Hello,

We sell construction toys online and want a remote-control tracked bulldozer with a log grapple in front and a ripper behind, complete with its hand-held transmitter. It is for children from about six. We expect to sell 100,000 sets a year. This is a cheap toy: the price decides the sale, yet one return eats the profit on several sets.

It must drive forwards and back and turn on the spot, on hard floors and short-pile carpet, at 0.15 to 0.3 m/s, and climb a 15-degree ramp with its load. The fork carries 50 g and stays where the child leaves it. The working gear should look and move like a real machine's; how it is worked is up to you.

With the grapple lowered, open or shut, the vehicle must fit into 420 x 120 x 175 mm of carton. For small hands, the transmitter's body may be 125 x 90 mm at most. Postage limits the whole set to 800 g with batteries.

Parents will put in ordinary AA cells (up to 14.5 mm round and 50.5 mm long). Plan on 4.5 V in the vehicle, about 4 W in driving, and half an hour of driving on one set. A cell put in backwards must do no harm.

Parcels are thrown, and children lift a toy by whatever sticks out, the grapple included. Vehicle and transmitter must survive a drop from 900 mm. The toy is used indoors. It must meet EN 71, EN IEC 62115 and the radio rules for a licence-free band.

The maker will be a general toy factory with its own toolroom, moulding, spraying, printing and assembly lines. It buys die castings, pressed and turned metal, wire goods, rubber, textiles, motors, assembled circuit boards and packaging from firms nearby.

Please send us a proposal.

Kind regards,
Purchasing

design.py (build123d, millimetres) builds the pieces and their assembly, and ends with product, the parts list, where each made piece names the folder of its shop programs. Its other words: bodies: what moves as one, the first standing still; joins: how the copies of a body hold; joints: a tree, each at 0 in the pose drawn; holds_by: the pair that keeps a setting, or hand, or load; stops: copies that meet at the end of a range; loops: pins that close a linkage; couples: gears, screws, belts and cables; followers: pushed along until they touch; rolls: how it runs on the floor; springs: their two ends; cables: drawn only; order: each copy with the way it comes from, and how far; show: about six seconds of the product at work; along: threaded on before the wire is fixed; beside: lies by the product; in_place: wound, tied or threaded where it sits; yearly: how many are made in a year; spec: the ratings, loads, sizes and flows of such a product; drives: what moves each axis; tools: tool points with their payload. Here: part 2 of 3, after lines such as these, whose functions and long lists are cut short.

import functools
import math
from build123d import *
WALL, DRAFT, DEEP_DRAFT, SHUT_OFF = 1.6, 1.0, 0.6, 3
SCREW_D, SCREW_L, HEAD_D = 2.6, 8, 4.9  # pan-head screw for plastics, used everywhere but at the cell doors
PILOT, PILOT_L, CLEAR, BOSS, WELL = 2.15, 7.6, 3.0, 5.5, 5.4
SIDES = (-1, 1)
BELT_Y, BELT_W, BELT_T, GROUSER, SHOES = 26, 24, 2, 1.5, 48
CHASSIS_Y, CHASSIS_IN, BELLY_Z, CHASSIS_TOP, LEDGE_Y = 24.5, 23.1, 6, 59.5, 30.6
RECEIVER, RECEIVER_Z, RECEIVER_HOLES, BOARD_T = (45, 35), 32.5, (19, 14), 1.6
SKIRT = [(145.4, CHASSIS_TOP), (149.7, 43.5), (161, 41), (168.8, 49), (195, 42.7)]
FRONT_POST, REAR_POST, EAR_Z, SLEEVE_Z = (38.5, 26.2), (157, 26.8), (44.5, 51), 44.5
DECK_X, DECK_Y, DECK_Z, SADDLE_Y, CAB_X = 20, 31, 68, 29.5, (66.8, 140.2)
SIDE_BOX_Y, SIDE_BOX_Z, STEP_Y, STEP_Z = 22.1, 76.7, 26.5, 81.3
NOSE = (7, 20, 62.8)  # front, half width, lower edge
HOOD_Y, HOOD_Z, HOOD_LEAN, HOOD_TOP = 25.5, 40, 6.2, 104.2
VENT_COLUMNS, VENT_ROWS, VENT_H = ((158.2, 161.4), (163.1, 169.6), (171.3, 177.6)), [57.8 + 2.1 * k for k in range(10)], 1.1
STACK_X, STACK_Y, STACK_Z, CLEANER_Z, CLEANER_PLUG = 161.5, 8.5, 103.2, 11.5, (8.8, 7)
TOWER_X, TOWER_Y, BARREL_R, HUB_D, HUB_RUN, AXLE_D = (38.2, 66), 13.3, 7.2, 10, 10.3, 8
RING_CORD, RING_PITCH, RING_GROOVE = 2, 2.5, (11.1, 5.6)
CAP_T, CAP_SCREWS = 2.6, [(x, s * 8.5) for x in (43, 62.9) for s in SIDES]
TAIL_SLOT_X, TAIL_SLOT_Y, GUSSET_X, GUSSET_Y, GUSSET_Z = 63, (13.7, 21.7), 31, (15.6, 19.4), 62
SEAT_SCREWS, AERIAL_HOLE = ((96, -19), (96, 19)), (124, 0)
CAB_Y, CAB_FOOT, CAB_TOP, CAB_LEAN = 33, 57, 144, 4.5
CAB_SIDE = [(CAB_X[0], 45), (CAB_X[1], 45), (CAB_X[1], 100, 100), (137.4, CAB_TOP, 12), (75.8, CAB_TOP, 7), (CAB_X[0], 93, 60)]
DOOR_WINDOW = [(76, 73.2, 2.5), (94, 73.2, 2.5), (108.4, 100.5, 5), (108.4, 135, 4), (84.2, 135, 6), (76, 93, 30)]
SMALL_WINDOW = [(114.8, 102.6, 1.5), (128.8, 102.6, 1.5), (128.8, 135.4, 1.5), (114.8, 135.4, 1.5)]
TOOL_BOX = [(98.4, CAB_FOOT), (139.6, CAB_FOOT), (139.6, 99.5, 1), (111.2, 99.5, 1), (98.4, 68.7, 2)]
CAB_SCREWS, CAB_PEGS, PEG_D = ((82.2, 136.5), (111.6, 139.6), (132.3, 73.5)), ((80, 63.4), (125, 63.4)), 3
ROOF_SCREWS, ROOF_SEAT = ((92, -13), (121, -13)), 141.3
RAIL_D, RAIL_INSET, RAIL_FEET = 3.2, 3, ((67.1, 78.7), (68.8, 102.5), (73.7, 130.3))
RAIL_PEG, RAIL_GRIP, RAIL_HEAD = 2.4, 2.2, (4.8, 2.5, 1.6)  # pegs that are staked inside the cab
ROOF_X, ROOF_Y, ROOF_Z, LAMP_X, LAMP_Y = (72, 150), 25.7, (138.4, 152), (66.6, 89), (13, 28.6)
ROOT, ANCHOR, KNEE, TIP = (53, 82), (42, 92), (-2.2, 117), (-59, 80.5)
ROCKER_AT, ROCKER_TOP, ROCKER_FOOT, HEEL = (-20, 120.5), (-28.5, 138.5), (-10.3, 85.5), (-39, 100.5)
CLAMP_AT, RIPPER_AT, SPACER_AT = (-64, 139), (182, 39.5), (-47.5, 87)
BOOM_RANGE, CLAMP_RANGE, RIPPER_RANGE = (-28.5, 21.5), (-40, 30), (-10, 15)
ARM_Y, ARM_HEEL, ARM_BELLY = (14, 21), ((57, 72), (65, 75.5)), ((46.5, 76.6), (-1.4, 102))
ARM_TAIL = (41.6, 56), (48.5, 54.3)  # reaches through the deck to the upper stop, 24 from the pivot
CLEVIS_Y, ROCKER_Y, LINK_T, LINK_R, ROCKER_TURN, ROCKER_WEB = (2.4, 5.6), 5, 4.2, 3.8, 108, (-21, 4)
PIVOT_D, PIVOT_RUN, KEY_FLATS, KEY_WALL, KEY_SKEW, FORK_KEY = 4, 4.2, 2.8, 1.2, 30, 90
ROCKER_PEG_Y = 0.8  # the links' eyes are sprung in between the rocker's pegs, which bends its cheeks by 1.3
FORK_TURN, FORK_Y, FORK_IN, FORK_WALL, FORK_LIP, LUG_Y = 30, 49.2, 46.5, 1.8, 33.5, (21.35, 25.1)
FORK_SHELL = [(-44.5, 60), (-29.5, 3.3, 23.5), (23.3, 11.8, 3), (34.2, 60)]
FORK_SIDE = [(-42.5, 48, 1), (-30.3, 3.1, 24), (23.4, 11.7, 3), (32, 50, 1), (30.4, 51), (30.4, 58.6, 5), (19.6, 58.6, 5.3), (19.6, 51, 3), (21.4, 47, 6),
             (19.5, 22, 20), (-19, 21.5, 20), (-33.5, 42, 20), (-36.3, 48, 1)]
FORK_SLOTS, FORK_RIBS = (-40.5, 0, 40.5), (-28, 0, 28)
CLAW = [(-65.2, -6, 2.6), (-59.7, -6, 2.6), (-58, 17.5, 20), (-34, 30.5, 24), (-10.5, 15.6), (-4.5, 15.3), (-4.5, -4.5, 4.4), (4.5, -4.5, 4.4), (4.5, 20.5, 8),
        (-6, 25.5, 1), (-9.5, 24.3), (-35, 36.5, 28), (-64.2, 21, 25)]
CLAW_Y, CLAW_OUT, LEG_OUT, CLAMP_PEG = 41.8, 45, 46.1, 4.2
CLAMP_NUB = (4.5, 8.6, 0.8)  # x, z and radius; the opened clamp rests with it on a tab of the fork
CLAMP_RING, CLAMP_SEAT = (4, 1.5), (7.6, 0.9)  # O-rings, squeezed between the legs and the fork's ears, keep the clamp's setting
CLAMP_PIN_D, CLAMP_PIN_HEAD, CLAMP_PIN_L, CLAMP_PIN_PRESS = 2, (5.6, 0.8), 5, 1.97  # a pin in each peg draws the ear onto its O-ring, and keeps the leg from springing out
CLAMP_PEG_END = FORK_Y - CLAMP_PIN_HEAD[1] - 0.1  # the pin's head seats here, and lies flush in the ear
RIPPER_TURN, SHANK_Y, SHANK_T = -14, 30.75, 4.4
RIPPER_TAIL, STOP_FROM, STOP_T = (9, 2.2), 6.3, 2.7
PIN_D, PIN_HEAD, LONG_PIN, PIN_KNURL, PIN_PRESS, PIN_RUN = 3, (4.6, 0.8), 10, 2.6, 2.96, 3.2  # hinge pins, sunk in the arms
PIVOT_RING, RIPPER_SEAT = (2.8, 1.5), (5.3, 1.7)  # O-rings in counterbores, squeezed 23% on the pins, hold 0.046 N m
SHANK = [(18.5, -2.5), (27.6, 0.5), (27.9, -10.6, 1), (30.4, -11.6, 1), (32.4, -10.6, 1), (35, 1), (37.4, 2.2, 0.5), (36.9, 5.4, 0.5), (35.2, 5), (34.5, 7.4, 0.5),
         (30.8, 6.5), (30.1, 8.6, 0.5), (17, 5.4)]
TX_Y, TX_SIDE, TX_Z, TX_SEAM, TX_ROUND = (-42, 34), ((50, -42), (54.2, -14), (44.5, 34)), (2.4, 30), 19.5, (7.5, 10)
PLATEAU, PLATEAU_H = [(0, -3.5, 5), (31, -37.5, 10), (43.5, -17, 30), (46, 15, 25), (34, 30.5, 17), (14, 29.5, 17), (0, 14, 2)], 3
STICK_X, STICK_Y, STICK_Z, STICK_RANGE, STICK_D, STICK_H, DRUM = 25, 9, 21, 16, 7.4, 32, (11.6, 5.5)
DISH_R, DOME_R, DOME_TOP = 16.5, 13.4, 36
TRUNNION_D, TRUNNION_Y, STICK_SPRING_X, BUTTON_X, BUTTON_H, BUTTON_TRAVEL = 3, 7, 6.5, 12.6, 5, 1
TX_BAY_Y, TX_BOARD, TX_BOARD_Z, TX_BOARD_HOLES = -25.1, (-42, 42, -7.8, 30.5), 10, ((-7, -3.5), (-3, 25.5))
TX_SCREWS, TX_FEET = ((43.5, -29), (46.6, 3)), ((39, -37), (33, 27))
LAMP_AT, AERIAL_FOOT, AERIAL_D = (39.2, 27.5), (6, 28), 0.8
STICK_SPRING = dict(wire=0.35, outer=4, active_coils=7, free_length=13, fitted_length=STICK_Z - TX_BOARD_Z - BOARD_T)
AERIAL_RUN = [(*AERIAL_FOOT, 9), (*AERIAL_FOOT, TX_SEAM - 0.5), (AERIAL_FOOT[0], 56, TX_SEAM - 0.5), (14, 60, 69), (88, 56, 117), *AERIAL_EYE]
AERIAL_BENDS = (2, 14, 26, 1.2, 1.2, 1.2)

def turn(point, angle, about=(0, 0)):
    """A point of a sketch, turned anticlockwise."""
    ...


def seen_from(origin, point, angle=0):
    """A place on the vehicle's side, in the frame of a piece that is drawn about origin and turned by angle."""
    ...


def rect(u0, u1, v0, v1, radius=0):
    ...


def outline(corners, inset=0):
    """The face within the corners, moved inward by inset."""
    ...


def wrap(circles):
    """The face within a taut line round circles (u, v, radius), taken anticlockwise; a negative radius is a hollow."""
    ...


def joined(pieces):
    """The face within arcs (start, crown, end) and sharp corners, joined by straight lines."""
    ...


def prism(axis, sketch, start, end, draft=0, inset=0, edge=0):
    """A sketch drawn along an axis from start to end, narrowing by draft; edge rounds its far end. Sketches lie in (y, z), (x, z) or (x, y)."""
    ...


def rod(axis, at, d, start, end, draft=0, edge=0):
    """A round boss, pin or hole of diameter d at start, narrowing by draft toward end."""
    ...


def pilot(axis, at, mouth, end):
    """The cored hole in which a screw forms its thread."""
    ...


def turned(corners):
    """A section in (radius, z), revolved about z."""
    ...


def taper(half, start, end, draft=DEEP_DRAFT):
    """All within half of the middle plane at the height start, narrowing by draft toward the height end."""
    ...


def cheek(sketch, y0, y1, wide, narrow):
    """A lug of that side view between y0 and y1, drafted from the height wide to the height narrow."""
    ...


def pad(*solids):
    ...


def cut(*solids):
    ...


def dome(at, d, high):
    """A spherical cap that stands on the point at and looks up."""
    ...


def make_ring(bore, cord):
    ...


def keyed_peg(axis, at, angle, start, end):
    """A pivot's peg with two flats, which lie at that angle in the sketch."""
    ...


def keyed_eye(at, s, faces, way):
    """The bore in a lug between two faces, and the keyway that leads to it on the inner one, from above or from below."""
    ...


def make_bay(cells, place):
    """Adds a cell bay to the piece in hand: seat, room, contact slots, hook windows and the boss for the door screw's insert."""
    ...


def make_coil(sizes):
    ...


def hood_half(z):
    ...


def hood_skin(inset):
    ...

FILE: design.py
def deck_skin(inset):
    """Deck, nose, side boxes and pivot tower."""
    foot = CHASSIS_TOP - 2 * inset
    solids = [prism("z", rect(DECK_X, CAB_X[0] - 0.3, -DECK_Y, DECK_Y, 1.2), foot, DECK_Z - inset, DRAFT, inset),
              prism("z", rect(CAB_X[0] - 10, CAB_X[1] + 1.2, -SADDLE_Y, SADDLE_Y, 1.2), foot, DECK_Z - inset, DRAFT, inset),
              prism("z", rect(NOSE[0], DECK_X + 1.5, -NOSE[1], NOSE[1], 2), NOSE[2] - 2 * inset, DECK_Z - inset, DRAFT, inset),
              prism("z", rect(*TOWER_X, -TOWER_Y - 0.25, TOWER_Y + 0.25, 2.5), DECK_Z - 2, ROOT[1] - inset, DRAFT, inset)]
    for s in SIDES:
        box = rect(DECK_X, CAB_X[0] - 0.3, *sorted((s * (SIDE_BOX_Y - 0.3), s * DECK_Y)), 1.2)
        solids.append(prism("z", box, foot, SIDE_BOX_Z - inset, DRAFT, inset))
        solids.append(prism("z", rect(DECK_X + 0.9, CAB_X[0] - 1.1, *sorted((s * (SIDE_BOX_Y + 0.05 + 0.17 * inset), s * STEP_Y)), 1), SIDE_BOX_Z - 2, STEP_Z - inset, DRAFT, 0.85 * inset, 0 if inset else 0.7))
    return solids


def below_skirt():
    return prism("y", [(100, CHASSIS_TOP), *SKIRT, (SKIRT[-1][0], 10), (100, 10)], -40, 40)


def body_pierces(s):
    """What the slide on that side pierces: louvres and the cab's peg holes."""
    vents = [prism("y", rect(x0, x1, z - VENT_H / 2, z + VENT_H / 2), s * 30, s * (hood_half(z) - WALL - 0.4)) for x0, x1 in VENT_COLUMNS for z in VENT_ROWS]
    return vents + [rod("y", at, PEG_D, s * 35, s * 27.3) for at in CAB_PEGS]


def sleeve_pocket(s, grow=0):
    x, y = REAR_POST
    return prism("z", [(x - 2.9, s * 21.5), (x + 2.9, s * 21.5), (x + 2.9, s * (y + 2.9), 2.8), (x - 2.9, s * (y + 2.9), 2.8)], 39, EAR_Z[1] + grow, DEEP_DRAFT, -0.1 - grow)


def sleeve_root(s):
    return prism("z", rect(REAR_POST[0] - 4.4, REAR_POST[0] + 4.4, *sorted((s * 22, s * (BELT_Y - 0.25)))), SLEEVE_Z, 39, DRAFT)


def pivot_bore():
    return [rod("y", ROOT, HUB_RUN, -15, 15), rod("y", ROOT, RING_GROOVE[0], -RING_GROOVE[1], RING_GROOVE[1])]


def belly_stop(x0, x1):
    """A rib on the deck that meets an arm's belly when the boom is down."""
    (xa, za), (xb, zb) = (turn(point, -BOOM_RANGE[0], ROOT) for point in ARM_BELLY)
    return [(x0 - 2, DECK_Z - 1), (x1 + 1, DECK_Z - 1), *((x, za + (x - xa) * (zb - za) / (xb - xa)) for x in (x1, x0))]


def tail_slot(s):
    """An arm's tail swings in it, and lies flat on its front end when the boom is up."""
    (xa, za), (xb, zb) = (turn(point, -BOOM_RANGE[1], ROOT) for point in (ARM_BELLY[0], ARM_TAIL[0]))
    front = [(xa + (z - za) * (xb - xa) / (zb - za), z) for z in (DECK_Z, GUSSET_Z - 1)]
    return prism("y", [*front, (TAIL_SLOT_X, GUSSET_Z - 1), (TAIL_SLOT_X, DECK_Z)], s * TAIL_SLOT_Y[0], s * TAIL_SLOT_Y[1])


def make_body():
    with BuildPart() as body:
        pad(*deck_skin(0), hood_skin(0))
        for s in SIDES:
            x, y = REAR_POST
            pad(prism("z", [(x - 4.4, s * 22), (x + 4.4, s * 22), (x + 4.4, s * (y + 4.4), 4.3), (x - 4.4, s * (y + 4.4), 4.3)], SLEEVE_Z, 55, DRAFT),
                sleeve_root(s), rod("z", (FRONT_POST[0], s * FRONT_POST[1]), WELL + 3.2, SIDE_BOX_Z - 0.5, STEP_Z - 0.05, DRAFT, 0.6))
            pad(cheek(belly_stop(22, 34), s * 15.5, s * 18, DECK_Z - 1, 80),
                prism("z", rect(54.5, 55.1, *sorted((s * (DECK_Y - 1), s * (DECK_Y + 0.25)))), CHASSIS_TOP, 65, DRAFT))  # the side box's seam
        # Hood: cross ridges and a spine on top, a framed rear slope with four scoops and three riveted hatches, and the radiator's bars
        proud = hood_skin(-0.6)
        pad(*(prism("z", rect(x0, x1, -16, 16, 0.4), 103, 106) & proud for x0, x1 in ((143, 144.4), (146.4, 151), (152.6, 156.4))),
            *(prism("z", rect(177.5, 183, y - 5, y + 5, 0.4), 88, 100) & proud for y in (-12, 0, 12)),
            (prism("z", rect(166.5, 184.4, -18, 18, 0.5), 86, 106) - prism("z", rect(167.6, 183.3, -16.9, 16.9, 0.4), 80, 110)) & proud - prism("z", rect(177, 190, -30, 30), 80, 110),
            *(prism("z", rect(185, 187.6, y - 0.7, y + 0.7), 52, 62, DRAFT) for y in range(-18, 19, 3)))
        pad(prism("z", rect(146.8, 156, -1.2, 1.2, 0.4), HOOD_TOP, HOOD_TOP + 1.1, DRAFT),
            *(rod("z", (x, y), 1.2, 88, 100) & hood_skin(-1) for x in (178.7, 182) for y in (-12, 0, 12)))
        cut(*(prism("z", rect(x, x + 2.4, s * 8.5 - 4, s * 8.5 + 4), 90, 106) - hood_skin(0.7) for x in (168.6, 173.4) for s in SIDES))
        pad(prism("z", rect(NOSE[0] + 2.5, DECK_X - 2, -13, 13, 1.5), DECK_Z - 1, DECK_Z + 1, DRAFT))
        cut(*deck_skin(WALL), hood_skin(WALL), prism("z", rect(130, 150, -21.4, 21.4), 50, DECK_Z - WALL, 3), below_skirt())
        pad(prism("z", rect(STACK_X - 4.9, STACK_X + 3.9, -15, 15, 1), HOOD_TOP - 1, STACK_Z - WALL, DRAFT))
        cut(prism("z", rect(STACK_X - 3.8, STACK_X + 3.8, -13.3, 13.3, 1), HOOD_TOP + 1, STACK_Z, DRAFT), rod("z", (12.8, 8), 4.4, DECK_Z + 2, DECK_Z + 0.1))
        # The boom's upper stop: gussets on a cross rib, which two more ribs tie to the tower
        root = DECK_Z - WALL + 0.2
        pad(prism("z", rect(GUSSET_X, GUSSET_X + 1.4, -23, 23), root, GUSSET_Z, DRAFT))
        for s in SIDES:
            pad(*(prism("z", rect(GUSSET_X + 0.5, end, s * y - 0.7, s * y + 0.7), root, GUSSET_Z, DEEP_DRAFT)
                  for y, end in ((TOWER_Y - 0.5, TOWER_X[1]), *((y, TOWER_X[0]) for y in GUSSET_Y))))
            cut(tail_slot(s))
        # Boom saddle
        pad(rod("y", ROOT, 2 * BARREL_R, -TOWER_Y + 1, TOWER_Y - 1) & prism("z", rect(30, 70, -20, 20), 70, ROOT[1] - 0.5))
        for x, y in CAP_SCREWS:
            along = (TOWER_X[0] + 0.8, x + BOSS / 2) if x < ROOT[0] else (x - BOSS / 2, TOWER_X[1] - 0.8)
            pad(prism("z", rect(*along, *sorted((y - math.copysign(BOSS / 2, y), math.copysign(TOWER_Y - 0.6, y))), 1), ROOT[1] - 0.5, ROOT[1] - PILOT_L, DRAFT))
        cut(*pivot_bore(), *(pilot("z", at, ROOT[1], ROOT[1] - PILOT_L) for at in CAP_SCREWS))
        for s in SIDES:
            front, rear = (FRONT_POST[0], s * FRONT_POST[1]), (REAR_POST[0], s * REAR_POST[1])
            pad(rod("z", front, WELL + 2.9, STEP_Z - 1, DECK_Z - WALL, DEEP_DRAFT))
            cut(rod("z", front, WELL + 0.3, STEP_Z + 1, DECK_Z, DEEP_DRAFT), rod("z", front, CLEAR, 70, 60),
                sleeve_pocket(s), rod("z", rear, WELL - 0.1, 56, EAR_Z[1] + WALL), rod("z", rear, CLEAR, 56, 50), rod("z", (STACK_X, s * STACK_Y), CLEAR, 110, 95))
        cut(*(rod("z", at, CLEAR, 70, 60) for at in (*SEAT_SCREWS, AERIAL_HOLE)), *(hole for s in SIDES for hole in body_pierces(s)))
    return body.part


def make_pivot_cap():
    """Closes the boom's saddle, and carries the tilt link's anchor."""
    x, z = ANCHOR
    ear = [(x - LINK_R - 0.2, ROOT[1] + 1), (x + 7, ROOT[1] + 1), (x + LINK_R - 0.9, z + LINK_R, LINK_R - 0.6), (x - LINK_R, z + LINK_R, LINK_R - 0.6)]
    arch = [(ROOT[0] + u, ROOT[1] + v, r) for u, v, r in ((-13.4, 1, 0), (11.2, 1, 0), (10.8, 7.5, 3), (0, 12.5, 9), (-12.8, 7, 3))]  # bears the hub's push when the boom is pressed on its lower stop
    with BuildPart() as cap:
        plan = rect(TOWER_X[0] - 0.6, TOWER_X[1] - 0.1, -TOWER_Y, TOWER_Y, 2)
        pad(prism("z", plan, ROOT[1], ROOT[1] + CAP_T, DRAFT), rod("y", ROOT, 2 * BARREL_R, -15, 15) & prism("z", plan, ROOT[1], ROOT[1] + 10, DRAFT),
            *(cheek(ear, s * (CLEVIS_Y[0] - 0.15), s * (CLEVIS_Y[1] + 0.1), ROOT[1], z + LINK_R + 1) for s in SIDES))
        pad(*(cheek(arch, s * (TOWER_Y - 2.3), s * (TOWER_Y - 0.2), ROOT[1], ROOT[1] + 13) for s in SIDES))
        cut(*pivot_bore(), *(rod("z", at, CLEAR, 80, 86) for at in CAP_SCREWS), *(hole for s in SIDES for hole in keyed_eye(ANCHOR, s, CLEVIS_Y, 1)))
    return cap.part


def make_friction_ring():
    return make_ring(AXLE_D, RING_CORD)


def cab_half(z):
    return CAB_Y - (z - CAB_FOOT) * math.tan(math.radians(CAB_LEAN))


def cab_width(proud):
    return taper(cab_half(30) + proud, 30, 160, CAB_LEAN)


def cab_skin(inset):
    return prism("y", CAB_SIDE, 0, -40, DEEP_DRAFT, inset) & cab_width(-inset)


def cab_openings():
    """Windscreen, rear window, and the notch over the deck, in the left half."""
    return [prism("y", rect(60, 81, 91.5, 132.3, 1.5), 0, -21, SHUT_OFF), prism("y", rect(132, 146, 105.5, 131.5, 1.5), 0, -21, SHUT_OFF),
            prism("y", rect(60, 146, 40, DECK_Z + 1.8, 2), 0, -SADDLE_Y - 0.25, SHUT_OFF)]


def rail_holes(s):
    return [rod("x", (s * (cab_half(z) - RAIL_INSET), z), RAIL_PEG + 0.15, 55, x + RAIL_GRIP + 0.3) for x, z in RAIL_FEET]


def roof_holes():
    return [rod("z", at, CLEAR, 155, ROOF_SEAT - 0.4) for at in ROOF_SCREWS]


@functools.cache
def cab_shell():
    """The left half of the cab, without its screw bosses."""
    frame = lambda corners, wide, proud: (prism("y", corners, -25, -40) - prism("y", corners, -24, -41, inset=wide)) & cab_width(proud) - cab_width(-0.5)
    with BuildPart() as cab:
        pad(cab_skin(0))
        fillet([e for e in cab.faces().sort_by(Axis.Y)[0].edges() if e.center().Z > 50], 1.2)
        pad(prism("y", TOOL_BOX, -29, -37, DRAFT) & cab_width(1.5) - cab_width(-0.5))
        pad(*((prism("y", window, -25, -40, inset=-1.5) & cab_width(0.6)) - cab_width(-0.5) for window in (DOOR_WINDOW, SMALL_WINDOW)),
            frame(rect(104.8, 117, 69.6, 77.3, 0.8), 1, 2.1), frame(rect(87.5, 96, 59.3, 65.2, 0.8), 1, 0.6),
            (prism("y", rect(99.4, 127, 57.8, 67.2, 1), -29, -37) & cab_width(1.9)) - cab_width(1),
            (prism("y", rect(75.2, 77.2, 57.4, 65.4, 0.9), -29, -37) & cab_width(1.3)) - cab_width(-0.5), *(rod("y", (73, z), 1.6, -cab_half(z) + 0.5, -cab_half(z) - 0.6) for z in (59.6, 63)))
        pad((prism("y", rect(132.5, 137, 101.5, 113, 0.8), -25, -37) & cab_width(0.5)) - cab_width(-0.5),  # plate and button on the rear pillar
            rod("y", (134.2, 119), 3.6, -cab_half(119) + 0.5, -cab_half(119) - 0.8, edge=0.6))
        cut(cab_skin(WALL), prism("y", TOOL_BOX, -25, -37, DRAFT, WALL) & cab_width(1.5 - WALL), *cab_openings(), prism("z", rect(50, 150, -50, 10), CAB_FOOT, 20),
            *(prism("y", window, -23, -40) for window in (DOOR_WINDOW, SMALL_WINDOW)))
        pad(*(rod("y", at, PEG_D, -cab_half(at[1]) + 0.5 - (at[0] > TOOL_BOX[0][0]) * 1.2, -27, DRAFT, 0.4) for at in CAB_PEGS))
        pad(*(prism("y", rect(x + 1, x + RAIL_GRIP, z - 3, z + 3), 1 - cab_half(z), 5.4 - cab_half(z), DEEP_DRAFT) for x, z in RAIL_FEET))
        cut(*rail_holes(-1))
    return cab.part


def make_cab_left():
    with BuildPart() as cab:
        add(cab_shell())
        for at in CAB_SCREWS:
            wall = cab_half(at[1]) + (1.5 if at[1] < DECK_Z + 20 else 0)
            pad(rod("y", at, BOSS + (0.9 if at == CAB_SCREWS[1] else 0.1), -wall + 0.9, 0, DEEP_DRAFT), rod("y", at, 4.6, -0.5, 1.2))
            cut(pilot("y", at, 1.2, -18))
        pad(*(prism("y", rect(x - 3.3, x + 3.3, ROOF_SEAT - 0.13, CAB_TOP - 1), 1 - cab_half(ROOF_SEAT), y + 3.3, DEEP_DRAFT) for x, y in ROOF_SCREWS))
        cut(*roof_holes())
    return cab.part


def cab_wells():
    return [rod("y", at, WELL + 0.5, 36, 1.4 + WALL, DEEP_DRAFT) for at in CAB_SCREWS]


def make_cab_right():
    """The far half, with the screw wells."""
    with BuildPart() as cab:
        add(mirror(cab_shell(), Plane.XZ, mode=Mode.PRIVATE))
        for at in CAB_SCREWS:
            wall = cab_half(at[1]) + (1.5 if at[1] < DECK_Z + 20 else 0)
            pad(rod("y", at, WELL + 2.6, wall - 0.9, 0, DEEP_DRAFT))
            cut(rod("y", at, 4.8, -1, 1.4), rod("y", at, CLEAR, 0, 5))
        cut(*cab_wells())
    return cab.part


def roof_skin(inset):
    low, high = ROOF_Z
    solids = [prism("z", rect(*ROOF_X, -ROOF_Y, ROOF_Y, 1.2), low - 2 * inset, high - 1.5 * inset, DRAFT, inset, 0 if inset else 0.8)]
    for s in SIDES:
        lamp = rect(ROOF_X[0] + 1.2 if inset else LAMP_X[0], LAMP_X[1], *sorted((s * LAMP_Y[0], s * LAMP_Y[1])), 1.2)
        solids.append(prism("z", lamp, low - 2 * inset, high + 1 - 1.5 * inset, DRAFT, inset, 0 if inset else 0.8))
    return solids


def under_roof():
    """The cab's crown, which the roof's skirt follows, and the slant under the lamps."""
    return [prism("y", CAB_SIDE, -40, 40, inset=-0.15), prism("y", [(LAMP_X[0], 149.6), (74.2, ROOF_Z[0]), (74.2, 130), (60, 130), (60, 149.6)], -40, 40)]


def lamp_recesses():
    return [prism("z", rect(LAMP_X[0] + 1.6, ROOF_X[0] + 0.3, *sorted((s * (LAMP_Y[0] + 1.7), s * (LAMP_Y[1] - 1.7)))), 136, ROOF_Z[1] - 0.8, DEEP_DRAFT) for s in SIDES]


def make_roof():
    top = ROOF_Z[1]
    with BuildPart() as roof:
        pad(*roof_skin(0))
        cut(prism("z", [(76, -11.5), (91, -11.5), (91, -19), (139, -19), (139, -14), (145, -14), (145, 14), (139, 14), (139, 19), (91, 19), (91, 11.5), (76, 11.5)], top + 2, top - 0.9))
        pad(*(prism("z", rect(76 if abs(y) < 11 else 91, 145 if abs(y) < 13 else 139, y - 0.6, y + 0.6), top - 1, top - 0.5) for y in range(-15, 16, 3)))
        pad(prism("z", rect(72.8, 76.2, -11.5, 11.5, 0.6), top - 1, top + 1.2, DRAFT, edge=0.5), prism("z", rect(145.6, 147, -8, 8, 0.4), top - 0.5, top + 0.6))  # bars along the front and the back
        for s in SIDES:
            across = lambda a, b: sorted((s * a, s * b))
            pad(*(prism("z", rect(x0, x1, *across(21, 24), 0.5), top - 0.5, top + 0.7) for x0, x1 in ((90, 93.5), (97, 112), (117, 132))), prism("z", rect(139.6, 147.6, *across(15.5, 24), 0.6), top - 0.5, top + 1))
            cut(prism("z", rect(141.4, 145.8, *across(17.3, 22.2), 0.4), top + 2, top), prism("z", rect(71, LAMP_X[1] - 2.4, *across(LAMP_Y[0] + 2.4, LAMP_Y[1] - 2.6), 0.6), top + 2, top + 0.2))
        cut(*roof_skin(WALL), *lamp_recesses(), *under_roof())
        pad(*(rod("z", at, BOSS + 0.2, top - 2, CAB_TOP - 0.1, DRAFT) for at in ROOF_SCREWS),
            *(prism("z", rect(ROOF_X[1] - 1.5, ROOF_X[1] - 0.1, *sorted((s * 11, s * 20))), ROOF_Z[0], ROOF_Z[0] - 2.5, DRAFT) for s in SIDES))  # rear lamps
        cut(*(pilot("z", at, CAB_TOP - 0.1, ROOF_SEAT + SCREW_L + 0.6) for at in ROOF_SCREWS))
    return roof.part


RAIL_POINTS = [(x, (z - CAB_FOOT) / math.cos(math.radians(CAB_LEAN))) for x, z in RAIL_FEET]


def rail_with_pegs(proud):
    """Drawn in its own plane: x as on the vehicle, y up the cab's side. The pegs stand proud of the wall's inside."""
    low, middle, high = RAIL_POINTS
    with BuildPart() as rail:
        with BuildLine() as path:
            FilletPolyline((low[0] - 0.15, low[1]), (59.4, low[1]), (61.3, middle[1]), (65.2, high[1]), (high[0] - 0.4, high[1]), radius=4)
        with BuildSketch(Plane(path.line @ 0, z_dir=path.line % 0)):
            Circle(RAIL_D / 2)
        sweep()
        pad(rod("x", (middle[1], 0), RAIL_D - 0.4, 61.3, middle[0] - 0.4), *(rod("x", (v, 0), RAIL_PEG, x - 1, x + RAIL_GRIP + proud) for x, v in RAIL_POINTS))
    return rail.part


def rail_heads():
    long, wide, high = RAIL_HEAD
    return [prism("x", rect(v - long / 2, v + long / 2, -wide / 2, wide / 2, 1), x + RAIL_GRIP, x + RAIL_GRIP + high) for x, v in RAIL_POINTS]


def make_handrail():
    with BuildPart() as rail:
        add(rail_with_pegs(0))
        pad(*rail_heads())
    return rail.part


def seat_skin(inset):
    """Console, cushion, bolsters and back, which stand on the cab's floor."""
    foot = DECK_Z + 0.5 - 3 * inset
    part = lambda side, y0, y1: cheek([(x, foot if z is None else z, *r) for x, z, *r in side], y0 + inset, y1 - inset, foot, 110) if not inset else \
        prism("y", [(x, foot if z is None else z, *r) for x, z, *r in side], y0 - 1, y1 + 1, inset=inset) & prism("z", rect(0, 200, y0, y1), foot, 110, DEEP_DRAFT, inset)
    bolster = [(103, None), (134.6, None), (134, 101.8, 3), (112, 95, 8), (104, 86, 4)]
    return [part([(70.6, None), (88, None), (87.2, 78.5, 1), (77, 85, 1.5), (71.2, 81, 1)], -11.5, 11.5), part([(103.6, None), (133.4, None), (133, 81), (104.2, 82, 3)], -11, 11),
            part([(126, None), (137.4, None), (136.6, 104, 2), (130, 104, 2)], -13.4, 13.4), part(bolster, -14, -7.6), part(bolster, 7.6, 14)]


def seat_tunnel():
    x, z = CAB_SCREWS[2]
    return prism("y", [(x - 5.5, 60), (x + 9, 60), (x + 8, z + 4.6), (x - 4.4, z + 4.6, 4)], -30, 30)


def make_interior():
    floor = DECK_Z + 1.5
    panel = Plane((82, 0, 81.8), z_dir=(math.sin(math.radians(32.5)), 0, math.cos(math.radians(32.5))), x_dir=(0, 1, 0))
    with BuildPart() as seat:
        pad(prism("z", rect(69.2, 126.5, -27.5, 27.5, 2), DECK_Z, floor, DRAFT), *seat_skin(0))
        pad((prism("z", rect(79.5, 85.5, -7.5, 7.5, 1.5), 70, 90) - prism("z", rect(80.5, 84.5, -6.5, 6.5, 0.8), 60, 95)) & Solid.make_box(30, 30, 1.2, panel.shift_origin(panel.from_local_coords((-15, -15))).offset(-0.6)))
        pad(*(prism("z", rect(x, x + 1.2, s * 8 - 2.6, s * 8 + 2.6, 0.4), 82.5, 87.4, DRAFT) for x in (74, 76.2, 78.4) for s in SIDES))  # lever banks
        pad(*(rod("z", at, BOSS, DECK_Z + 0.5, DECK_Z + PILOT_L + 1, DRAFT, 1) for at in SEAT_SCREWS))
        cut(*seat_skin(1.5), seat_tunnel(), *(pilot("z", at, DECK_Z, DECK_Z + PILOT_L - 0.2) for at in SEAT_SCREWS))
    return seat.part


def exhaust_mouth():
    return Plane((0, -STACK_Y - 2.6, 23.6), z_dir=(0, -1, 1))


def exhaust_bore():
    """Cored along y"""
    x, y, z = exhaust_mouth().origin
    return rod("y", (x, z + 0.2), 2.9, y - 4, y + 1.6, DRAFT)


def make_exhaust():
    """Pipe and the air cleaner's stem on one foot; the stem ends in a ribbed plug that fills the can's lower half."""
    plug, top = CLEANER_PLUG[0] / 2, CLEANER_Z + CLEANER_PLUG[1]
    stem = [(0, 1), (3.4, 1), (3.4, 3.2, 0.4), (3, 3.3), (3, CLEANER_Z - 0.8), (plug, CLEANER_Z), (plug - 0.07, top), (0, top + 0.3)]
    pockets = [prism("x", rect(*sorted((STACK_Y + s * 0.8, STACK_Y + s * 6)), CLEANER_Z + 1.5, top - 1.5), way * 5, way * 0.8, DRAFT) for s in SIDES for way in SIDES]
    with BuildPart() as stack:
        with BuildLine() as path:
            FilletPolyline((0, -STACK_Y, 9), (0, -STACK_Y, 21), exhaust_mouth().origin, radius=5)
        with BuildSketch(Plane(path.line @ 0, z_dir=path.line % 0)):
            Circle(2.2)
        sweep()
        add(rod("z", (0, 0), 5.8, -1.6, 0.6).moved(exhaust_mouth().location))
        pad(prism("z", rect(-3.5, 3.5, -13, 13, 1), 0, 1.6), rod("z", (0, -STACK_Y), 5.8, 1, 9), rod("z", (0, -STACK_Y), 6.8, 8.6, 10, edge=0.4), turned(stem).moved(Pos(0, STACK_Y)))
        cut(pilot("z", (0, -STACK_Y), 0, 8.6), pilot("z", (0, STACK_Y), 0, CLEANER_Z - 0.2), exhaust_bore(), *pockets)
    return stack.part


def cleaner_room():
    bore, deep = CLEANER_PLUG[0] / 2 + 0.05, CLEANER_PLUG[1]
    return [(0, 0), (bore, 0), (bore - 0.07, deep), (3.9, deep + 0.05), (3.7, 12), (2.7, 14.2), (0, 14.2)]


def make_air_cleaner():
    with BuildPart() as can:
        pad(turned([(0, 0), (6, 0), (5.9, 8), (5.3, 8.4), (5.7, 8.8), (5.6, 10.4), (5.1, 10.8), (5.3, 11.2), (5.2, 12.8), (4.6, 13.4), (4.3, 15.6, 1.4), (0, 15.8)]))
        pad(prism("z", rect(-6.6, -3, -1, 1, 0.6), 0, 14.6, 2))  # the lid's catch
        cut(turned(cleaner_room()))
    return can.part


# Boom, linkage, grapple and ripper

def arm_outline(low=0):
    """An arm's side view about the boom's root; low drops the back edge, for the raised panel."""
    corners = [(*ARM_BELLY[0], 1.5), *((*corner, 2.5) for corner in ARM_TAIL), (*ARM_HEEL[0], 6), (*ARM_HEEL[1], 3), (61, 86 - low, 7), (-1.5, 137 - 1.3 * low, 22), (-28.5, 115 - low, 30), (-43.5, 99.5 - low / 2, 30),
               (-67.5, 77.5, 4), (-56, 75.3, 6), (*ARM_BELLY[1], 4)]
    return [(*seen_from(ROOT, c), c[2]) for c in corners]


def arm_skin(inset):
    start, end = -ARM_Y[0] + inset, -ARM_Y[1] + 0.8 + inset
    return prism("y", arm_outline(), start, end, DRAFT, inset)


def arm_rail():
    outer = [(-16.4, 122), (-14.6, 134, 5), (-1, 141.6, 14), (34.6, 112.6, 4), (35.8, 104), (0, 120)]
    return [(*seen_from(ROOT, c), *c[2:]) for c in outer]

@functools.cache
def arm_shell():
    """The left arm without its cross tubes: a ribbed tray, open toward the middle."""
    at = lambda point: seen_from(ROOT, point)
    rim, face = -ARM_Y[0], -ARM_Y[1]
    strip = lambda a, b, wide, y0, y1: prism("y", wrap([(*at(a), wide / 2), (*at(b), wide / 2)]), y0, y1, DRAFT)
    with BuildPart() as arm:
        pad(prism("y", arm_rail(), rim, rim - 2.8) - prism("y", arm_rail(), rim + 1, rim - 4, inset=2.4))
        pad(*(strip(a, b, 2.6, rim, rim - 2.7) for a, b in (((-4.4, 129), (-4.4, 136.6)), ((13, 121), (16.4, 124.8)), ((22, 113.6), (25.2, 117.6)))))
        pad(arm_skin(0), prism("y", arm_outline(4), face + 1, face, 10, 0.5), rod("y", at(ROCKER_AT), 11.4, rim, face, DRAFT, 0.8), rod("y", at(TIP), 8.4, rim, face, DRAFT))
        pad(prism("y", [turn((KNEE[0] - ROOT[0] + 5.4, KNEE[1] - ROOT[1]), 60 * k + 20, at(KNEE)) for k in range(6)], face + 1, face - 0.7), rod("y", at(KNEE), 4.6, face, face - 1.5, edge=0.5))
        pad(rod("y", at((-17, 123.6)), 5.4, rim, face + 1, DRAFT, 0.8), *(rod("y", at(stud), 1.8, rim, face + 0.7, DRAFT, 0.4) for stud in ((11, 126.6), (26.8, 113.7), (29.8, 111.3))))
        room = arm_skin(WALL - 0.1)
        truss = [(44, 79), (40, 104), (28, 87), (26, 115), (12, 96), (11, 127), (-1.4, 102), (-13, 127), (-18, 94), (-29, 113), (-35, 86), (-43, 99)]
        cut(room.cut(*(strip(a, b, 1.15, face + 1, rim - 2) for a, b in zip(truss, truss[1:])), rod("y", at(TIP), 8, face, rim + 2, DRAFT), rod("y", at((2.6, 117.5)), 6, face, rim + 2, DRAFT),
                     rod("y", at(ROCKER_AT), 10.4, face, rim + 2, DRAFT), rod("y", (0, 0), HUB_D + 2.2, face, rim + 2, DRAFT),
                     strip(ROOT, ARM_BELLY[0], 3, face, rim + 2), strip(ROOT, ARM_HEEL[0], 1.8, face, rim + 2)))  # two ribs lead the tail's load to the hub
        cut(rod("y", at(TIP), 4.4, rim + 1, face + 2.4, DRAFT), rod("y", at((2.6, 117.5)), 3, 0, face + 2, DRAFT))
        pad(keyed_peg("y", at(TIP), FORK_TURN + FORK_KEY + 90, face + 0.5, KEY_WALL + 0.2 - LUG_Y[1]))
    return arm.part


ARM_TUBES = ((0, 0), seen_from(ROOT, ROCKER_AT))


def arm_tubes(s):
    """The boom's axle with its journal and thrust collar, the rocker's axle with its shoulder, and a spacer near the tip. Two O-rings sit against the journal's shoulder."""
    rim, (root, rocker) = s * (ARM_Y[0] + 0.5), ARM_TUBES
    return [*(rod("y", at, AXLE_D + 0.2, rim, 0, 0.55) for at in ARM_TUBES), rod("y", root, HUB_D + 0.1, rim, s * 2 * RING_PITCH, 0.55),
            rod("y", root, HUB_D + 1.9, rim, s * (TOWER_Y + 0.25)), rod("y", rocker, 9.4, rim, s * (ROCKER_Y + 0.3), DEEP_DRAFT),
            rod("y", seen_from(ROOT, SPACER_AT), 6, s * (ARM_Y[1] - 1.5), 0, DEEP_DRAFT)]


def arm_wells(s):
    return [rod("y", at, WELL + 0.2, s * (ARM_Y[1] + 1), s * (3 if s < 0 else 8), DEEP_DRAFT) for at in ARM_TUBES]


def make_arm_left():
    with BuildPart() as arm:
        add(arm_shell())
        pad(*arm_tubes(-1))
        cut(*arm_wells(-1), *(rod("y", at, 5, 1, -1.4) for at in ARM_TUBES), *(rod("y", at, CLEAR, 0, -5) for at in ARM_TUBES), rod("y", seen_from(ROOT, SPACER_AT), 3, 1, -17, DEEP_DRAFT))
    return arm.part


def make_arm_right():
    with BuildPart() as arm:
        add(mirror(arm_shell(), Plane.XZ, mode=Mode.PRIVATE))
        pad(*arm_tubes(1), *(rod("y", at, 4.8, 0.5, -1.3) for at in ARM_TUBES), rod("y", seen_from(ROOT, SPACER_AT), 2.8, 0.5, -2.8, edge=0.4))
        cut(*arm_wells(1), *(pilot("y", at, -1.3, 9) for at in ARM_TUBES), rod("y", seen_from(ROOT, SPACER_AT), 3, 22, 1.6, DEEP_DRAFT))
    return arm.part


ROCKER_EYES = [seen_from(ROCKER_AT, point, ROCKER_TURN) for point in (ROCKER_TOP, ROCKER_FOOT)]


def rocker_outline(inset=0):
    return wrap([(*ROCKER_EYES[0], 4.4 - inset), (0, 0.6, 6.8 - inset), (*ROCKER_EYES[1], 4.4 - inset), (0, -0.6, 6.8 - inset)])


def web_span(low):
    """The room between the web's ends, from that height up; they lean, so that the mould shuts off there."""
    start, end = ROCKER_WEB
    lean = lambda z: z * math.tan(math.radians(SHUT_OFF + 1))
    return prism("y", [(start + lean(low), low), (end - lean(low), low), (end - lean(12), 12), (start + lean(12), 12)], -6, 6)


def rocker_slot():
    """Drafted toward the web, and both ways from the pegs beyond its ends."""
    ends = (prism("y", rect(-50, 40, 2, 12), -5, 5) & taper(CLEVIS_Y[0] + 0.3, 32, 1)) - web_span(1)
    return taper(CLEVIS_Y[0] + 0.3, -28, 28) + ends.solids()


def rocker_peg(at, s):
    """Its tip slopes at 31 degrees toward the rocker's end, where the link comes in."""
    out = math.copysign(1, at[0])
    slope = [(at[0] + out * x, s * y) for x, y in ((-3, 4), (-3, ROCKER_PEG_Y), (0, ROCKER_PEG_Y), (2.5, ROCKER_PEG_Y + 1.5), (2.5, 4))]
    return rod("y", at, PIVOT_D, s * 3, 0) & prism("z", slope, -10, 10)


def make_rocker():
    """Two cheeks with raised ears, joined by a web along the front edge."""
    (top, _), (foot, _) = ROCKER_EYES
    with BuildPart() as rocker:
        pad(prism("y", rocker_outline(), -ROCKER_Y, ROCKER_Y),
            *(prism("y", rocker_outline(), -CLEVIS_Y[1], CLEVIS_Y[1]) & prism("y", rect(*span, -12, 12), -9, 9) for span in ((top - 6, 40), (-50, foot + 6))))
        web = (prism("y", rocker_outline(), -3, 3) - prism("y", rocker_outline(1.7), -4, 4)) & web_span(1)
        cut(rocker_slot() - web, rod("y", (0, 0), AXLE_D + 0.4, -9, 9))
        pad(*(rocker_peg(at, s) for at in ROCKER_EYES for s in SIDES))
    return rocker.part


def make_link(length, shank):
    """A flat link along x, drafted both ways from z = 0: an eye for the rocker at the origin, and two keyed pegs at the far end."""
    with BuildPart() as link:
        for way in SIDES:
            pad(prism("z", shank, 0, way * (LINK_T / 2 - 0.2), 3, edge=0.8), *(rod("z", (x, 0), 2 * LINK_R, 0, way * LINK_T / 2, DRAFT, 0.4) for x in (0, length)),
                keyed_peg("z", (length, 0), KEY_SKEW, way, way * (CLEVIS_Y[1] - KEY_WALL - 0.2)))
        cut(rod("z", (0, 0), PIVOT_RUN, -3, 3))
    return link.part


TILT_L, FORK_LINK_L = math.dist(ROCKER_TOP, ANCHOR), math.dist(ROCKER_FOOT, HEEL)


def make_tilt_link():
    """Shaped like a ram: blade, rod, barrel with two collars, and a hose fitting."""
    half = [(0, 3.2), (24, 3.2), (30, 2.2), (42, 2.2), (42.5, 3.2), (TILT_L - 9, 3.2), (TILT_L - 8, 2.2), (TILT_L, 2.2)]
    with BuildPart() as link:
        add(make_link(TILT_L, half + [(x, -y) for x, y in half[::-1]]))
        for way in SIDES:
            pad(*(prism("z", rect(x, x + 2, -3.9, 3.9, 0.6), 0, way * 2.2, 3) for x in (42.6, TILT_L - 12)), prism("z", rect(TILT_L - 16, TILT_L - 13.4, 2, 5.4, 1), 0, way * 1.2, 3))
            cut(prism("z", rect(6, 23, -1.7, 1.7, 1.5), way * 2.2, way * 0.8, 5))
    return link.part


def make_fork_link():
    with BuildPart() as link:
        add(make_link(FORK_LINK_L, rect(0, FORK_LINK_L, -2.9, 2.9)))
        cut(*(prism("z", rect(6, FORK_LINK_L - 6, -1.5, 1.5, 1.3), way * 2.2, way * 0.8, 5) for way in SIDES))
    return link.part


def pin_section(d=PIN_D, head_sizes=PIN_HEAD, length=LONG_PIN):
    head, high = head_sizes
    return [(0, -length), (d / 2 - 0.3, -length), (d / 2, 0.4 - length), (d / 2, 0), (head / 2, 0), (head / 2, high - 0.3), (head / 2 - 0.3, high), (0, high)]


def make_long_pin():
    """Headed, and knurled under the head; the shank points to -z."""
    with BuildPart() as pin:
        pad(turned(pin_section()))
    return pin.part


def make_clamp_pin():
    """Headed, and knurled along the shank, which points to -z."""
    with BuildPart() as pin:
        pad(turned(pin_section(CLAMP_PIN_D, CLAMP_PIN_HEAD, CLAMP_PIN_L)))
    return pin.part


def make_pivot_ring():
    return make_ring(*PIVOT_RING)


def make_clamp_ring():
    return make_ring(*CLAMP_RING)


FORK_EAR, FORK_HEEL = seen_from(TIP, CLAMP_AT, FORK_TURN), seen_from(TIP, HEEL, FORK_TURN)


def fork_width():
    return taper(FORK_IN + 0.2, 81, -20)


def fork_slots():
    return [prism("x", rect(y - 2.3, y + 2.3, top - 17, top - 2.4, 0.5), 40, 25) for y in FORK_SLOTS for top in [55 - 4.6 * (y / FORK_IN) ** 2]]


def fork_crown():
    """All above the back plate's arched top edge."""
    return prism("x", [(-60, 80), (-60, 50), (-FORK_IN + 6, 50.4), (0, 56.5, 200), (FORK_IN - 6, 50.4), (60, 50), (60, 80)], 0, 60)


def ear_ramp(s):
    """Leads the clamp's peg into the ear."""
    x, z = FORK_EAR
    return prism("x", [(s * (FORK_IN - 1), z + 0.4), (s * (FORK_IN + 1.5), z + 5.5), (s * (FORK_IN + 1.5), 80), (s * (FORK_IN - 1), 80)], x - 2.3, x + 2.3)


def fork_holes(s):
    return [rod("y", FORK_EAR, CLAMP_PEG + 0.2, s * 55, s * 45), rod("y", FORK_EAR, CLAMP_PIN_HEAD[0] + 0.4, s * 55, s * CLAMP_PEG_END), ear_ramp(s),
            *keyed_eye((0, 0), s, LUG_Y, -1), *keyed_eye(FORK_HEEL, s, CLEVIS_Y, -1)]


def stop_line():
    """The line on which the nub of the opened clamp lies, from beside the hinge to just past the nub."""
    x, z, radius = CLAMP_NUB
    return [turn((FORK_EAR[0] + x + radius, FORK_EAR[1] + along), -FORK_TURN - CLAMP_RANGE[1], FORK_EAR) for along in (0, z + 1.2)]


def leg_room(s):
    """What the opened leg needs above the back plate's corner."""
    start, end = stop_line()
    return prism("y", [start, end, (end[0], 80), (start[0], 80)], s * (CLAW_Y - 0.3), s * FORK_Y) & fork_width()


def stop_tab(s):
    (x0, z0), (x1, z1) = stop_line()
    return prism("y", [(x0, z0), (29.6, 44), (30.2, 44), (x1, z1 - 1.8), (x1, z1)], s * (FORK_IN - 3.2), s * (FORK_Y - 0.2)) - prism("y", FORK_SHELL, -FORK_IN, FORK_IN, inset=FORK_WALL)


def make_fork():
    x, z = FORK_HEEL
    rib = [(-42, FORK_LIP - 0.5), (-42, 4), (26, 4), (26, 22.6), (10, 17.5, 20), (-20, 14, 14), (-31, FORK_LIP - 2, 1)]
    with BuildPart() as fork:
        pad(prism("y", FORK_SHELL, -FORK_IN - 0.2, FORK_IN + 0.2) - prism("y", [(u, v + 5 * (v > 50), *r) for u, v, *r in FORK_SHELL], -60, 60, inset=FORK_WALL))
        cut(prism("y", [(-60, FORK_LIP - 3), (-30, FORK_LIP + 1), (0, FORK_LIP + 1), (0, 70), (-60, 70)], -60, 60), fork_crown(), *fork_slots())
        fork_room = prism("y", FORK_SHELL, -60, 60, inset=FORK_WALL / 2)
        pad(*(cheek(rib, y - 1.5, y + 1.5, 4, FORK_LIP) & fork_room for y in FORK_RIBS))
        for s in SIDES:
            pad(prism("y", FORK_SIDE, s * (FORK_IN - 1), s * FORK_Y, DRAFT) - fork_width(),
                cheek([(-5.6, 8), (-4.2, -4.3, 4), (4.2, -4.3, 4), (6.6, 10)], s * (LUG_Y[0] - 0.1), s * (LUG_Y[1] + 0.1), 11, -5),
                cheek([(15, 11.3), (x - 3.6, z - LINK_R, 5), (x + LINK_R, z - LINK_R, LINK_R), (x + LINK_R, z + LINK_R - 0.8, 3), (23.6, 17.5), (21.8, 12.8)], s * (CLEVIS_Y[0] - 0.1), s * (CLEVIS_Y[1] + 0.1), 18, 3))
        pad(*(stop_tab(s) for s in SIDES))
        cut(*(hole for s in SIDES for hole in (*fork_holes(s), leg_room(s))))
    return fork.part


def clamp_width():
    return taper(CLAW_Y + 0.3, -20, 50)


def clamp_peg(s):
    """Runs in the fork's ear. Its tip slopes toward the ramp there, which squeezes the legs together as the clamp is pushed in."""
    tip = CLAMP_PEG_END
    slope = prism("x", [(s * 40, 4), (s * tip, 4), (s * tip, -1.4), (s * (tip - 1.8), -3), (s * 40, -3)], -4, 4)
    return rod("y", (0, 0), CLAMP_PEG, s * (LEG_OUT - 1), s * FORK_Y, DEEP_DRAFT) & slope.rotate(Axis.Y, -FORK_TURN)


def make_clamp():
    """Drawn about its hinge: two claws, two narrow bars and a flat one at the tips."""
    bars = [[(-21.6, 26.4), (-17, 24.6), (-16, 27.1), (-20.8, 29.1)], [(-45.6, 26.6), (-41, 28.6), (-41.6, 31.1), (-46.3, 29)], [(-64.6, -3.4), (-62.6, -3.4), (-61.8, 7.6), (-64.1, 7.6)]]
    with BuildPart() as clamp:
        for s in SIDES:
            claw = prism("y", CLAW, s * (CLAW_Y - 0.5), s * LEG_OUT, DRAFT) - clamp_width()
            pad(claw.cut(prism("y", rect(-80, -9.8, -20, 50), s * 50, s * CLAW_OUT), prism("y", rect(-80, -4.6, -20, 50), s * 50, s * (CLAW_OUT + 0.6))))
        pad(*(prism("y", [(*c, 0.5) for c in bar], -CLAW_Y - 1, CLAW_Y + 1) for bar in bars))
        cut(*(rod("y", (0, 0), CLAMP_SEAT[0], s * 50, s * (LEG_OUT - CLAMP_SEAT[1])) for s in SIDES))
        pad(*(clamp_peg(s) for s in SIDES), *(rod("y", CLAMP_NUB[:2], 2 * CLAMP_NUB[2], s * (CLAW_Y - 0.5), s * (LEG_OUT - 0.3)) - clamp_width() for s in SIDES))
        cut(*(rod("y", (0, 0), CLAMP_PIN_PRESS, s * FORK_Y, s * (CLAMP_PEG_END - CLAMP_PIN_L - 0.5)) for s in SIDES))
    return clamp.part


def ripper_arm():
    """An outer shank with its arm, and the tail that works between the stops."""
    length, half = RIPPER_TAIL
    tail = [turn(point, -RIPPER_TURN) for point in ((-3.6, half), (-length, half), (-length, -half), (-3.6, -half))]
    return [(1.5, -5.2, 6), (12.5, -4.2, 8), *SHANK[1:-1], (12, 4, 10), (-1.5, 5.6, 4), tail[0], (*tail[1], 0.6), (*tail[2], 0.6), tail[3]]


def ripper_beam():
    return prism("y", [(11.8, -4), (19.9, -1.6), (20.1, 6.4, 0.5), (11.5, 4.6, 0.8)], -SHANK_Y, SHANK_Y)


PIN_Y = SHANK_Y + SHANK_T / 2 - PIN_HEAD[1] - 0.1


def pin_sink(s):
    return rod("y", (0, 0), PIN_HEAD[0] + 0.2, s * PIN_Y, s * 60)


def make_ripper():
    with BuildPart() as ripper:
        pad(ripper_beam(), cheek(SHANK, -SHANK_T / 2, SHANK_T / 2, 9, -12))
        cut(prism("y", [(13.3, -8), (18.4, -8), (18.2, 4.2, 0.6), (13.5, 3.2, 0.6)], -SHANK_Y, SHANK_Y) & taper(SHANK_Y - SHANK_T / 2 - 0.1, -14, 10))
        pad(*(cheek(ripper_arm(), s * (SHANK_Y - SHANK_T / 2), s * (SHANK_Y + SHANK_T / 2), 9, -12) for s in SIDES))
        cut(rod("y", (0, 0), PIN_PRESS, -40, 40), *(pin_sink(s) for s in SIDES))
    return ripper.part


# Transmitter

TX_BAY_PLACE = Pos(0, TX_BAY_Y, TX_Z[0] + WALL)
STICK_PLACES = [Pos(-STICK_X, STICK_Y) * Rot(0, 0, 90), Pos(STICK_X, STICK_Y)]  # travel, steering
TX_BOARD_TOP = TX_BOARD_Z + BOARD_T


def by_sticks(*points):
    return [tuple((place * Pos(*point)).position)[:2] for place in STICK_PLACES for point in points]


SPRING_SEATS, STICK_POSTS = by_sticks(*((s * STICK_SPRING_X, 0) for s in SIDES)), by_sticks(*((0, s * TRUNNION_Y) for s in SIDES))
TX_SCREW_PLACES = [(s * x, y) for x, y in TX_SCREWS for s in SIDES]


@functools.cache
def tx_skin(upper, inset):
    """One shell's outer body: barrelled sides with a large radius, flat front and back."""
    front, back = TX_Y[0] + inset, TX_Y[1] - inset
    flank = [Vector(x - inset, y) for x, y in ((TX_SIDE[0][0], front), TX_SIDE[1], (TX_SIDE[2][0], back))]
    face = joined([tuple(flank), tuple(Vector(-p.X, p.Y) for p in flank[::-1])])
    high = (TX_Z[1] - TX_SEAM if upper else TX_SEAM - TX_Z[0]) - inset
    solid = prism("z", face, 0, high, 1.5)
    solid = solid.fillet(TX_ROUND[upper] - inset, solid.faces().sort_by(Axis.Z)[-1].edges().filter_by(GeomType.LINE, reverse=True))
    if not inset:
        solid = solid.fillet(1.4, [e for f in solid.faces().filter_by(GeomType.PLANE) if abs(f.normal_at().Y) > 0.9 for e in f.edges() if e.center().Z > 0.1])
    return (solid if upper else solid.mirror(Plane.XY)).moved(Pos(0, 0, TX_SEAM))


def tx_grips(upper):
    """Ribs round both sides."""
    far = TX_SEAM + (20 if upper else -20)
    bands = [prism("x", [(y - 0.65, TX_SEAM), (y + 0.65, TX_SEAM), (y + 0.4, far), (y - 0.4, far)], s * (46.5 - max(y, 0) * 0.2), s * 60) for y in range(-37, 24, 4) for s in SIDES]
    return [band & tx_skin(upper, -0.5) for band in bands]


def plateau(inset):
    corners = PLATEAU + [(-x, y, r) for x, y, r in PLATEAU[-2:0:-1]]
    low, high = (outline(corners, inset + step) for step in (-0.4, 1.9))
    return Solid.make_loft([(Pos(0, 0, TX_Z[1] - 1 - inset) * low).outer_wire(), (Pos(0, 0, TX_Z[1] + PLATEAU_H - inset) * high).outer_wire()], ruled=True)


def aerial_notch():
    return prism("z", rect(AERIAL_FOOT[0] - 0.7, AERIAL_FOOT[0] + 0.7, TX_Y[1] - 3, TX_Y[1] + 1), TX_SEAM + 2, TX_SEAM - 1.1)


def tx_wells():
    return [rod("z", at, WELL + 0.4, 0, TX_SEAM - WALL - 0.9, DEEP_DRAFT) for at in TX_SCREW_PLACES]


def make_transmitter_top():
    top = TX_Z[1] + PLATEAU_H
    with BuildPart() as shell:
        pad(tx_skin(True, 0), *tx_grips(True), plateau(0), dome((0, 6, top - 0.1), 3.4, 1.2))
        cut(tx_skin(True, WALL), plateau(WALL + 0.3))
        for s in SIDES:
            ring = turned([(DOME_R + 0.15, TX_Z[1] - WALL), (DOME_R + 2.2, TX_Z[1] - WALL), (DISH_R + 0.8, top - 1), (DOME_R + 0.15, top - 1)])
            dish = turned([(0, 20), (DOME_R + 0.15, 20), (DOME_R + 0.15, TX_Z[1]), (DISH_R, top), (DISH_R, top + 2), (0, top + 2)])
            pad(ring.moved(Pos(s * STICK_X, STICK_Y)))
            cut(dish.moved(Pos(s * STICK_X, STICK_Y)))
        pad(*(rod("z", at, BOSS + 0.3, TX_Z[1], TX_SEAM, DRAFT) & tx_skin(True, WALL / 2) for at in TX_SCREW_PLACES), *(rod("z", at, 4.2, TX_SEAM + 0.5, TX_SEAM - 0.9) for at in TX_SCREW_PLACES))
        cut(*(pilot("z", at, TX_SEAM - 0.9, TX_SEAM + 6.8) for at in TX_SCREW_PLACES), rod("z", LAMP_AT, 3.2, 20, 40))
    return shell.part


def make_transmitter_bottom():
    floor = TX_Z[0] + WALL
    with BuildPart() as shell:
        pad(tx_skin(False, 0), *tx_grips(False), *(rod("z", (s * x, y), 4, TX_Z[0] + 0.5, 0, 5, 1) for x, y in TX_FEET for s in SIDES))
        cut(tx_skin(False, WALL))
        make_bay(2, TX_BAY_PLACE)
        pad(*(rod("z", at, WELL + 3.2, TX_Z[0], TX_SEAM, DEEP_DRAFT) & tx_skin(False, WALL / 2) for at in TX_SCREW_PLACES))
        pad(*(rod("z", at, BOSS + 0.2, floor - 0.5, TX_BOARD_Z, DRAFT) for at in TX_BOARD_HOLES), *(rod("z", at, 4.4, floor - 0.5, TX_BOARD_Z, DRAFT) for at in SPRING_SEATS),
            *(rod("z", at, 2.6, TX_BOARD_Z - 0.5, TX_BOARD_TOP + 2.4, DRAFT, 0.5) for at in SPRING_SEATS),
            *(rod("z", at, TRUNNION_D + 0.2, floor - 0.5, STICK_Z - TRUNNION_D / 2 - 0.1, DEEP_DRAFT) for at in STICK_POSTS))
        cut(*tx_wells(), *(rod("z", at, CLEAR, 10, 25) for at in TX_SCREW_PLACES), *(rod("z", at, 4.4, TX_SEAM + 1, TX_SEAM - 0.9) for at in TX_SCREW_PLACES), aerial_notch(),
            *(pilot("z", at, TX_BOARD_Z, TX_Z[0] + 0.7) for at in TX_BOARD_HOLES))
    return shell.part


def make_stick():
    """Drawn about its pivot, which lies along y: grip, drum that closes the slot, trunnions, spring seats and two feet."""
    radius, half = DRUM
    drum = lambda inset: rod("y", (0, 0), 2 * (radius - inset), -10, 10) & prism("z", rect(-20, 20, -half + inset, half - inset), 0, 15, DRAFT)
    foot = STICK_Z - (TX_BOARD_TOP + BUTTON_H - BUTTON_TRAVEL) - BUTTON_X * math.sin(math.radians(STICK_RANGE))
    with BuildPart() as stick:
        pad(drum(0), prism("z", rect(-BUTTON_X - 2, BUTTON_X + 2, -3, 3, 1), 0, WALL, DRAFT), rod("z", (0, 0), STICK_D + 0.5, 8, STICK_H - 5, DEEP_DRAFT),
            rod("z", (0, 0), STICK_D - 0.2, STICK_H - 5, STICK_H, DEEP_DRAFT, 0.8), *(rod("y", (0, 0), TRUNNION_D, s * (half - 1.3), s * (TRUNNION_Y + 1.5), edge=0.3) for s in SIDES))
        cut(drum(1.4), rod("z", (0, 0), 4.6, 5, STICK_H - 1.8, DEEP_DRAFT))
        for s in SIDES:
            pad(rod("z", (s * STICK_SPRING_X, 0), 4.4, 10, 0, DRAFT) & drum(0.5), rod("z", (s * STICK_SPRING_X, 0), 2.4, 0.5, -1.6, 10),
                rod("z", (s * BUTTON_X, 0), 3.4, 0.2, -foot, 5, 1.3))
    return stick.part


def bezel_skin(inset):
    low = TX_Z[1] - WALL
    radius = (DOME_R ** 2 + (DOME_TOP - TX_Z[1]) ** 2) / (2 * (DOME_TOP - TX_Z[1]))
    return Solid.make_sphere(radius - inset, Plane((0, 0, DOME_TOP - radius)), angle1=0) & rod("z", (0, 0), 2 * (DOME_R - inset), low - 1.2 - 2 * inset, 40, DRAFT)


def bezel_slot():
    lean = math.radians(STICK_RANGE)
    reach = (DOME_TOP - 2.9 - STICK_Z) * math.tan(lean) + STICK_D / 2 / math.cos(lean)
    return prism("z", rect(-reach - 1, reach + 1, -STICK_D / 2 - 0.4, STICK_D / 2 + 0.4, STICK_D / 2), 25, 40)


def make_bezel():
    """A slotted dome with a scale; its forked legs keep the stick's trunnions and stand on the board."""
    low = TX_Z[1] - WALL
    with BuildPart() as bezel:
        pad(bezel_skin(0), rod("z", (0, 0), 2 * DOME_R + 3.2, low - 1.3, low - 0.05))
        cut(*(prism("z", rect(x - 0.25, x + 0.25, *sorted((s * 5.4, s * (9.8 if x % 4 == 0 else 8)))), 30, 40) - bezel_skin(0.25) for x in range(-8, 9, 2) for s in SIDES))
        cut(bezel_skin(1.4))
        for s in SIDES:
            leg = prism("z", rect(-4.4, 4.4, s * TRUNNION_Y - 1.15, s * TRUNNION_Y + 1.15), DOME_TOP - 1, TX_BOARD_TOP + 0.05, DEEP_DRAFT) & (bezel_skin(0.7) + rod("z", (0, 0), 24, 5, 30))
            gap = TRUNNION_D / 2 + 0.1
            pad(leg - prism("y", [(-gap - 0.15, 5), (gap + 0.15, 5), (gap, STICK_Z + gap, gap - 0.05), (-gap, STICK_Z + gap, gap - 0.05)], -20, 20))
        cut(bezel_slot())
    return bezel.part


def make_stick_spring():
    return make_coil(STICK_SPRING)


def make_button_body():
    """Push button 6 x 6, surface mount."""
    with BuildPart() as body:
        pad(prism("z", rect(-3, 3, -3, 3), 0, 3.5), *(prism("z", rect(x - 0.35, x + 0.35, -4.5, 4.5), 0, 0.3) for x in (-2.25, 2.25)))
        cut(rod("z", (0, 0), 3.6, 4, 2.7 - BUTTON_TRAVEL))
    return body.part


def make_button_cap():
    with BuildPart() as cap:
        pad(rod("z", (0, 0), 3.5, 2.7, BUTTON_H, edge=0.2))
    return cap.part


def make_lamp():
    """3 mm lamp on long leads; z = 0 on the board."""
    flange = TX_Z[1] - 4.2 - TX_BOARD_TOP
    with BuildPart() as lamp:
        pad(rod("z", (0, 0), 3.8, flange, flange + 1), rod("z", (0, 0), 3, flange, flange + 5.2, edge=1.4), *(rod("z", (s * 1.27, 0), 0.6, flange + 0.5, -2.6) for s in SIDES))
    return lamp.part


def make_transmitter_board():
    x0, x1, y0, y1 = TX_BOARD
    with BuildPart() as board:
        extrude(outline(rect(x0, x1, y0, y1, 2)), BOARD_T, dir=(0, 0, 1))
        cut(*(rod("z", at, d, -1, 3) for places, d in ((TX_BOARD_HOLES, CLEAR), (SPRING_SEATS, 2.8), (STICK_POSTS, 3.4), ([AERIAL_FOOT], 1),
                                                       ([(LAMP_AT[0] + s * 1.27, LAMP_AT[1]) for s in SIDES], 0.9)) for at in places))
    return board.part


def aerial_legs():
    """The wire as straights and bends: (start, end of the straight, crown and end of the bend that follows)."""
    points, legs = [Vector(p) for p in AERIAL_RUN], []
    start = points[0]
    for before, corner, after, radius in zip(points, points[1:], points[2:], AERIAL_BENDS):
        come, go = (corner - before).normalized(), (after - corner).normalized()
        half = math.radians(come.get_angle(go)) / 2
        legs.append((start, corner - come * radius * math.tan(half), corner + (go - come).normalized() * radius * (1 / math.cos(half) - 1), start := corner + go * radius * math.tan(half)))
    return legs + [(start, points[-1])]


def make_aerial():
    with BuildPart() as aerial:
        with BuildLine() as path:
            for start, end, *bend in aerial_legs():
                Line(start, end)
                if bend:
                    ThreePointArc(end, *bend)
        with BuildSketch(Plane(AERIAL_RUN[0])):
            Circle(AERIAL_D / 2)
        sweep(path=path.line)
    return aerial.part


# Where the copies stand

def facing(at, z, x=None):
    return Plane(at, z_dir=z, x_dir=x).location
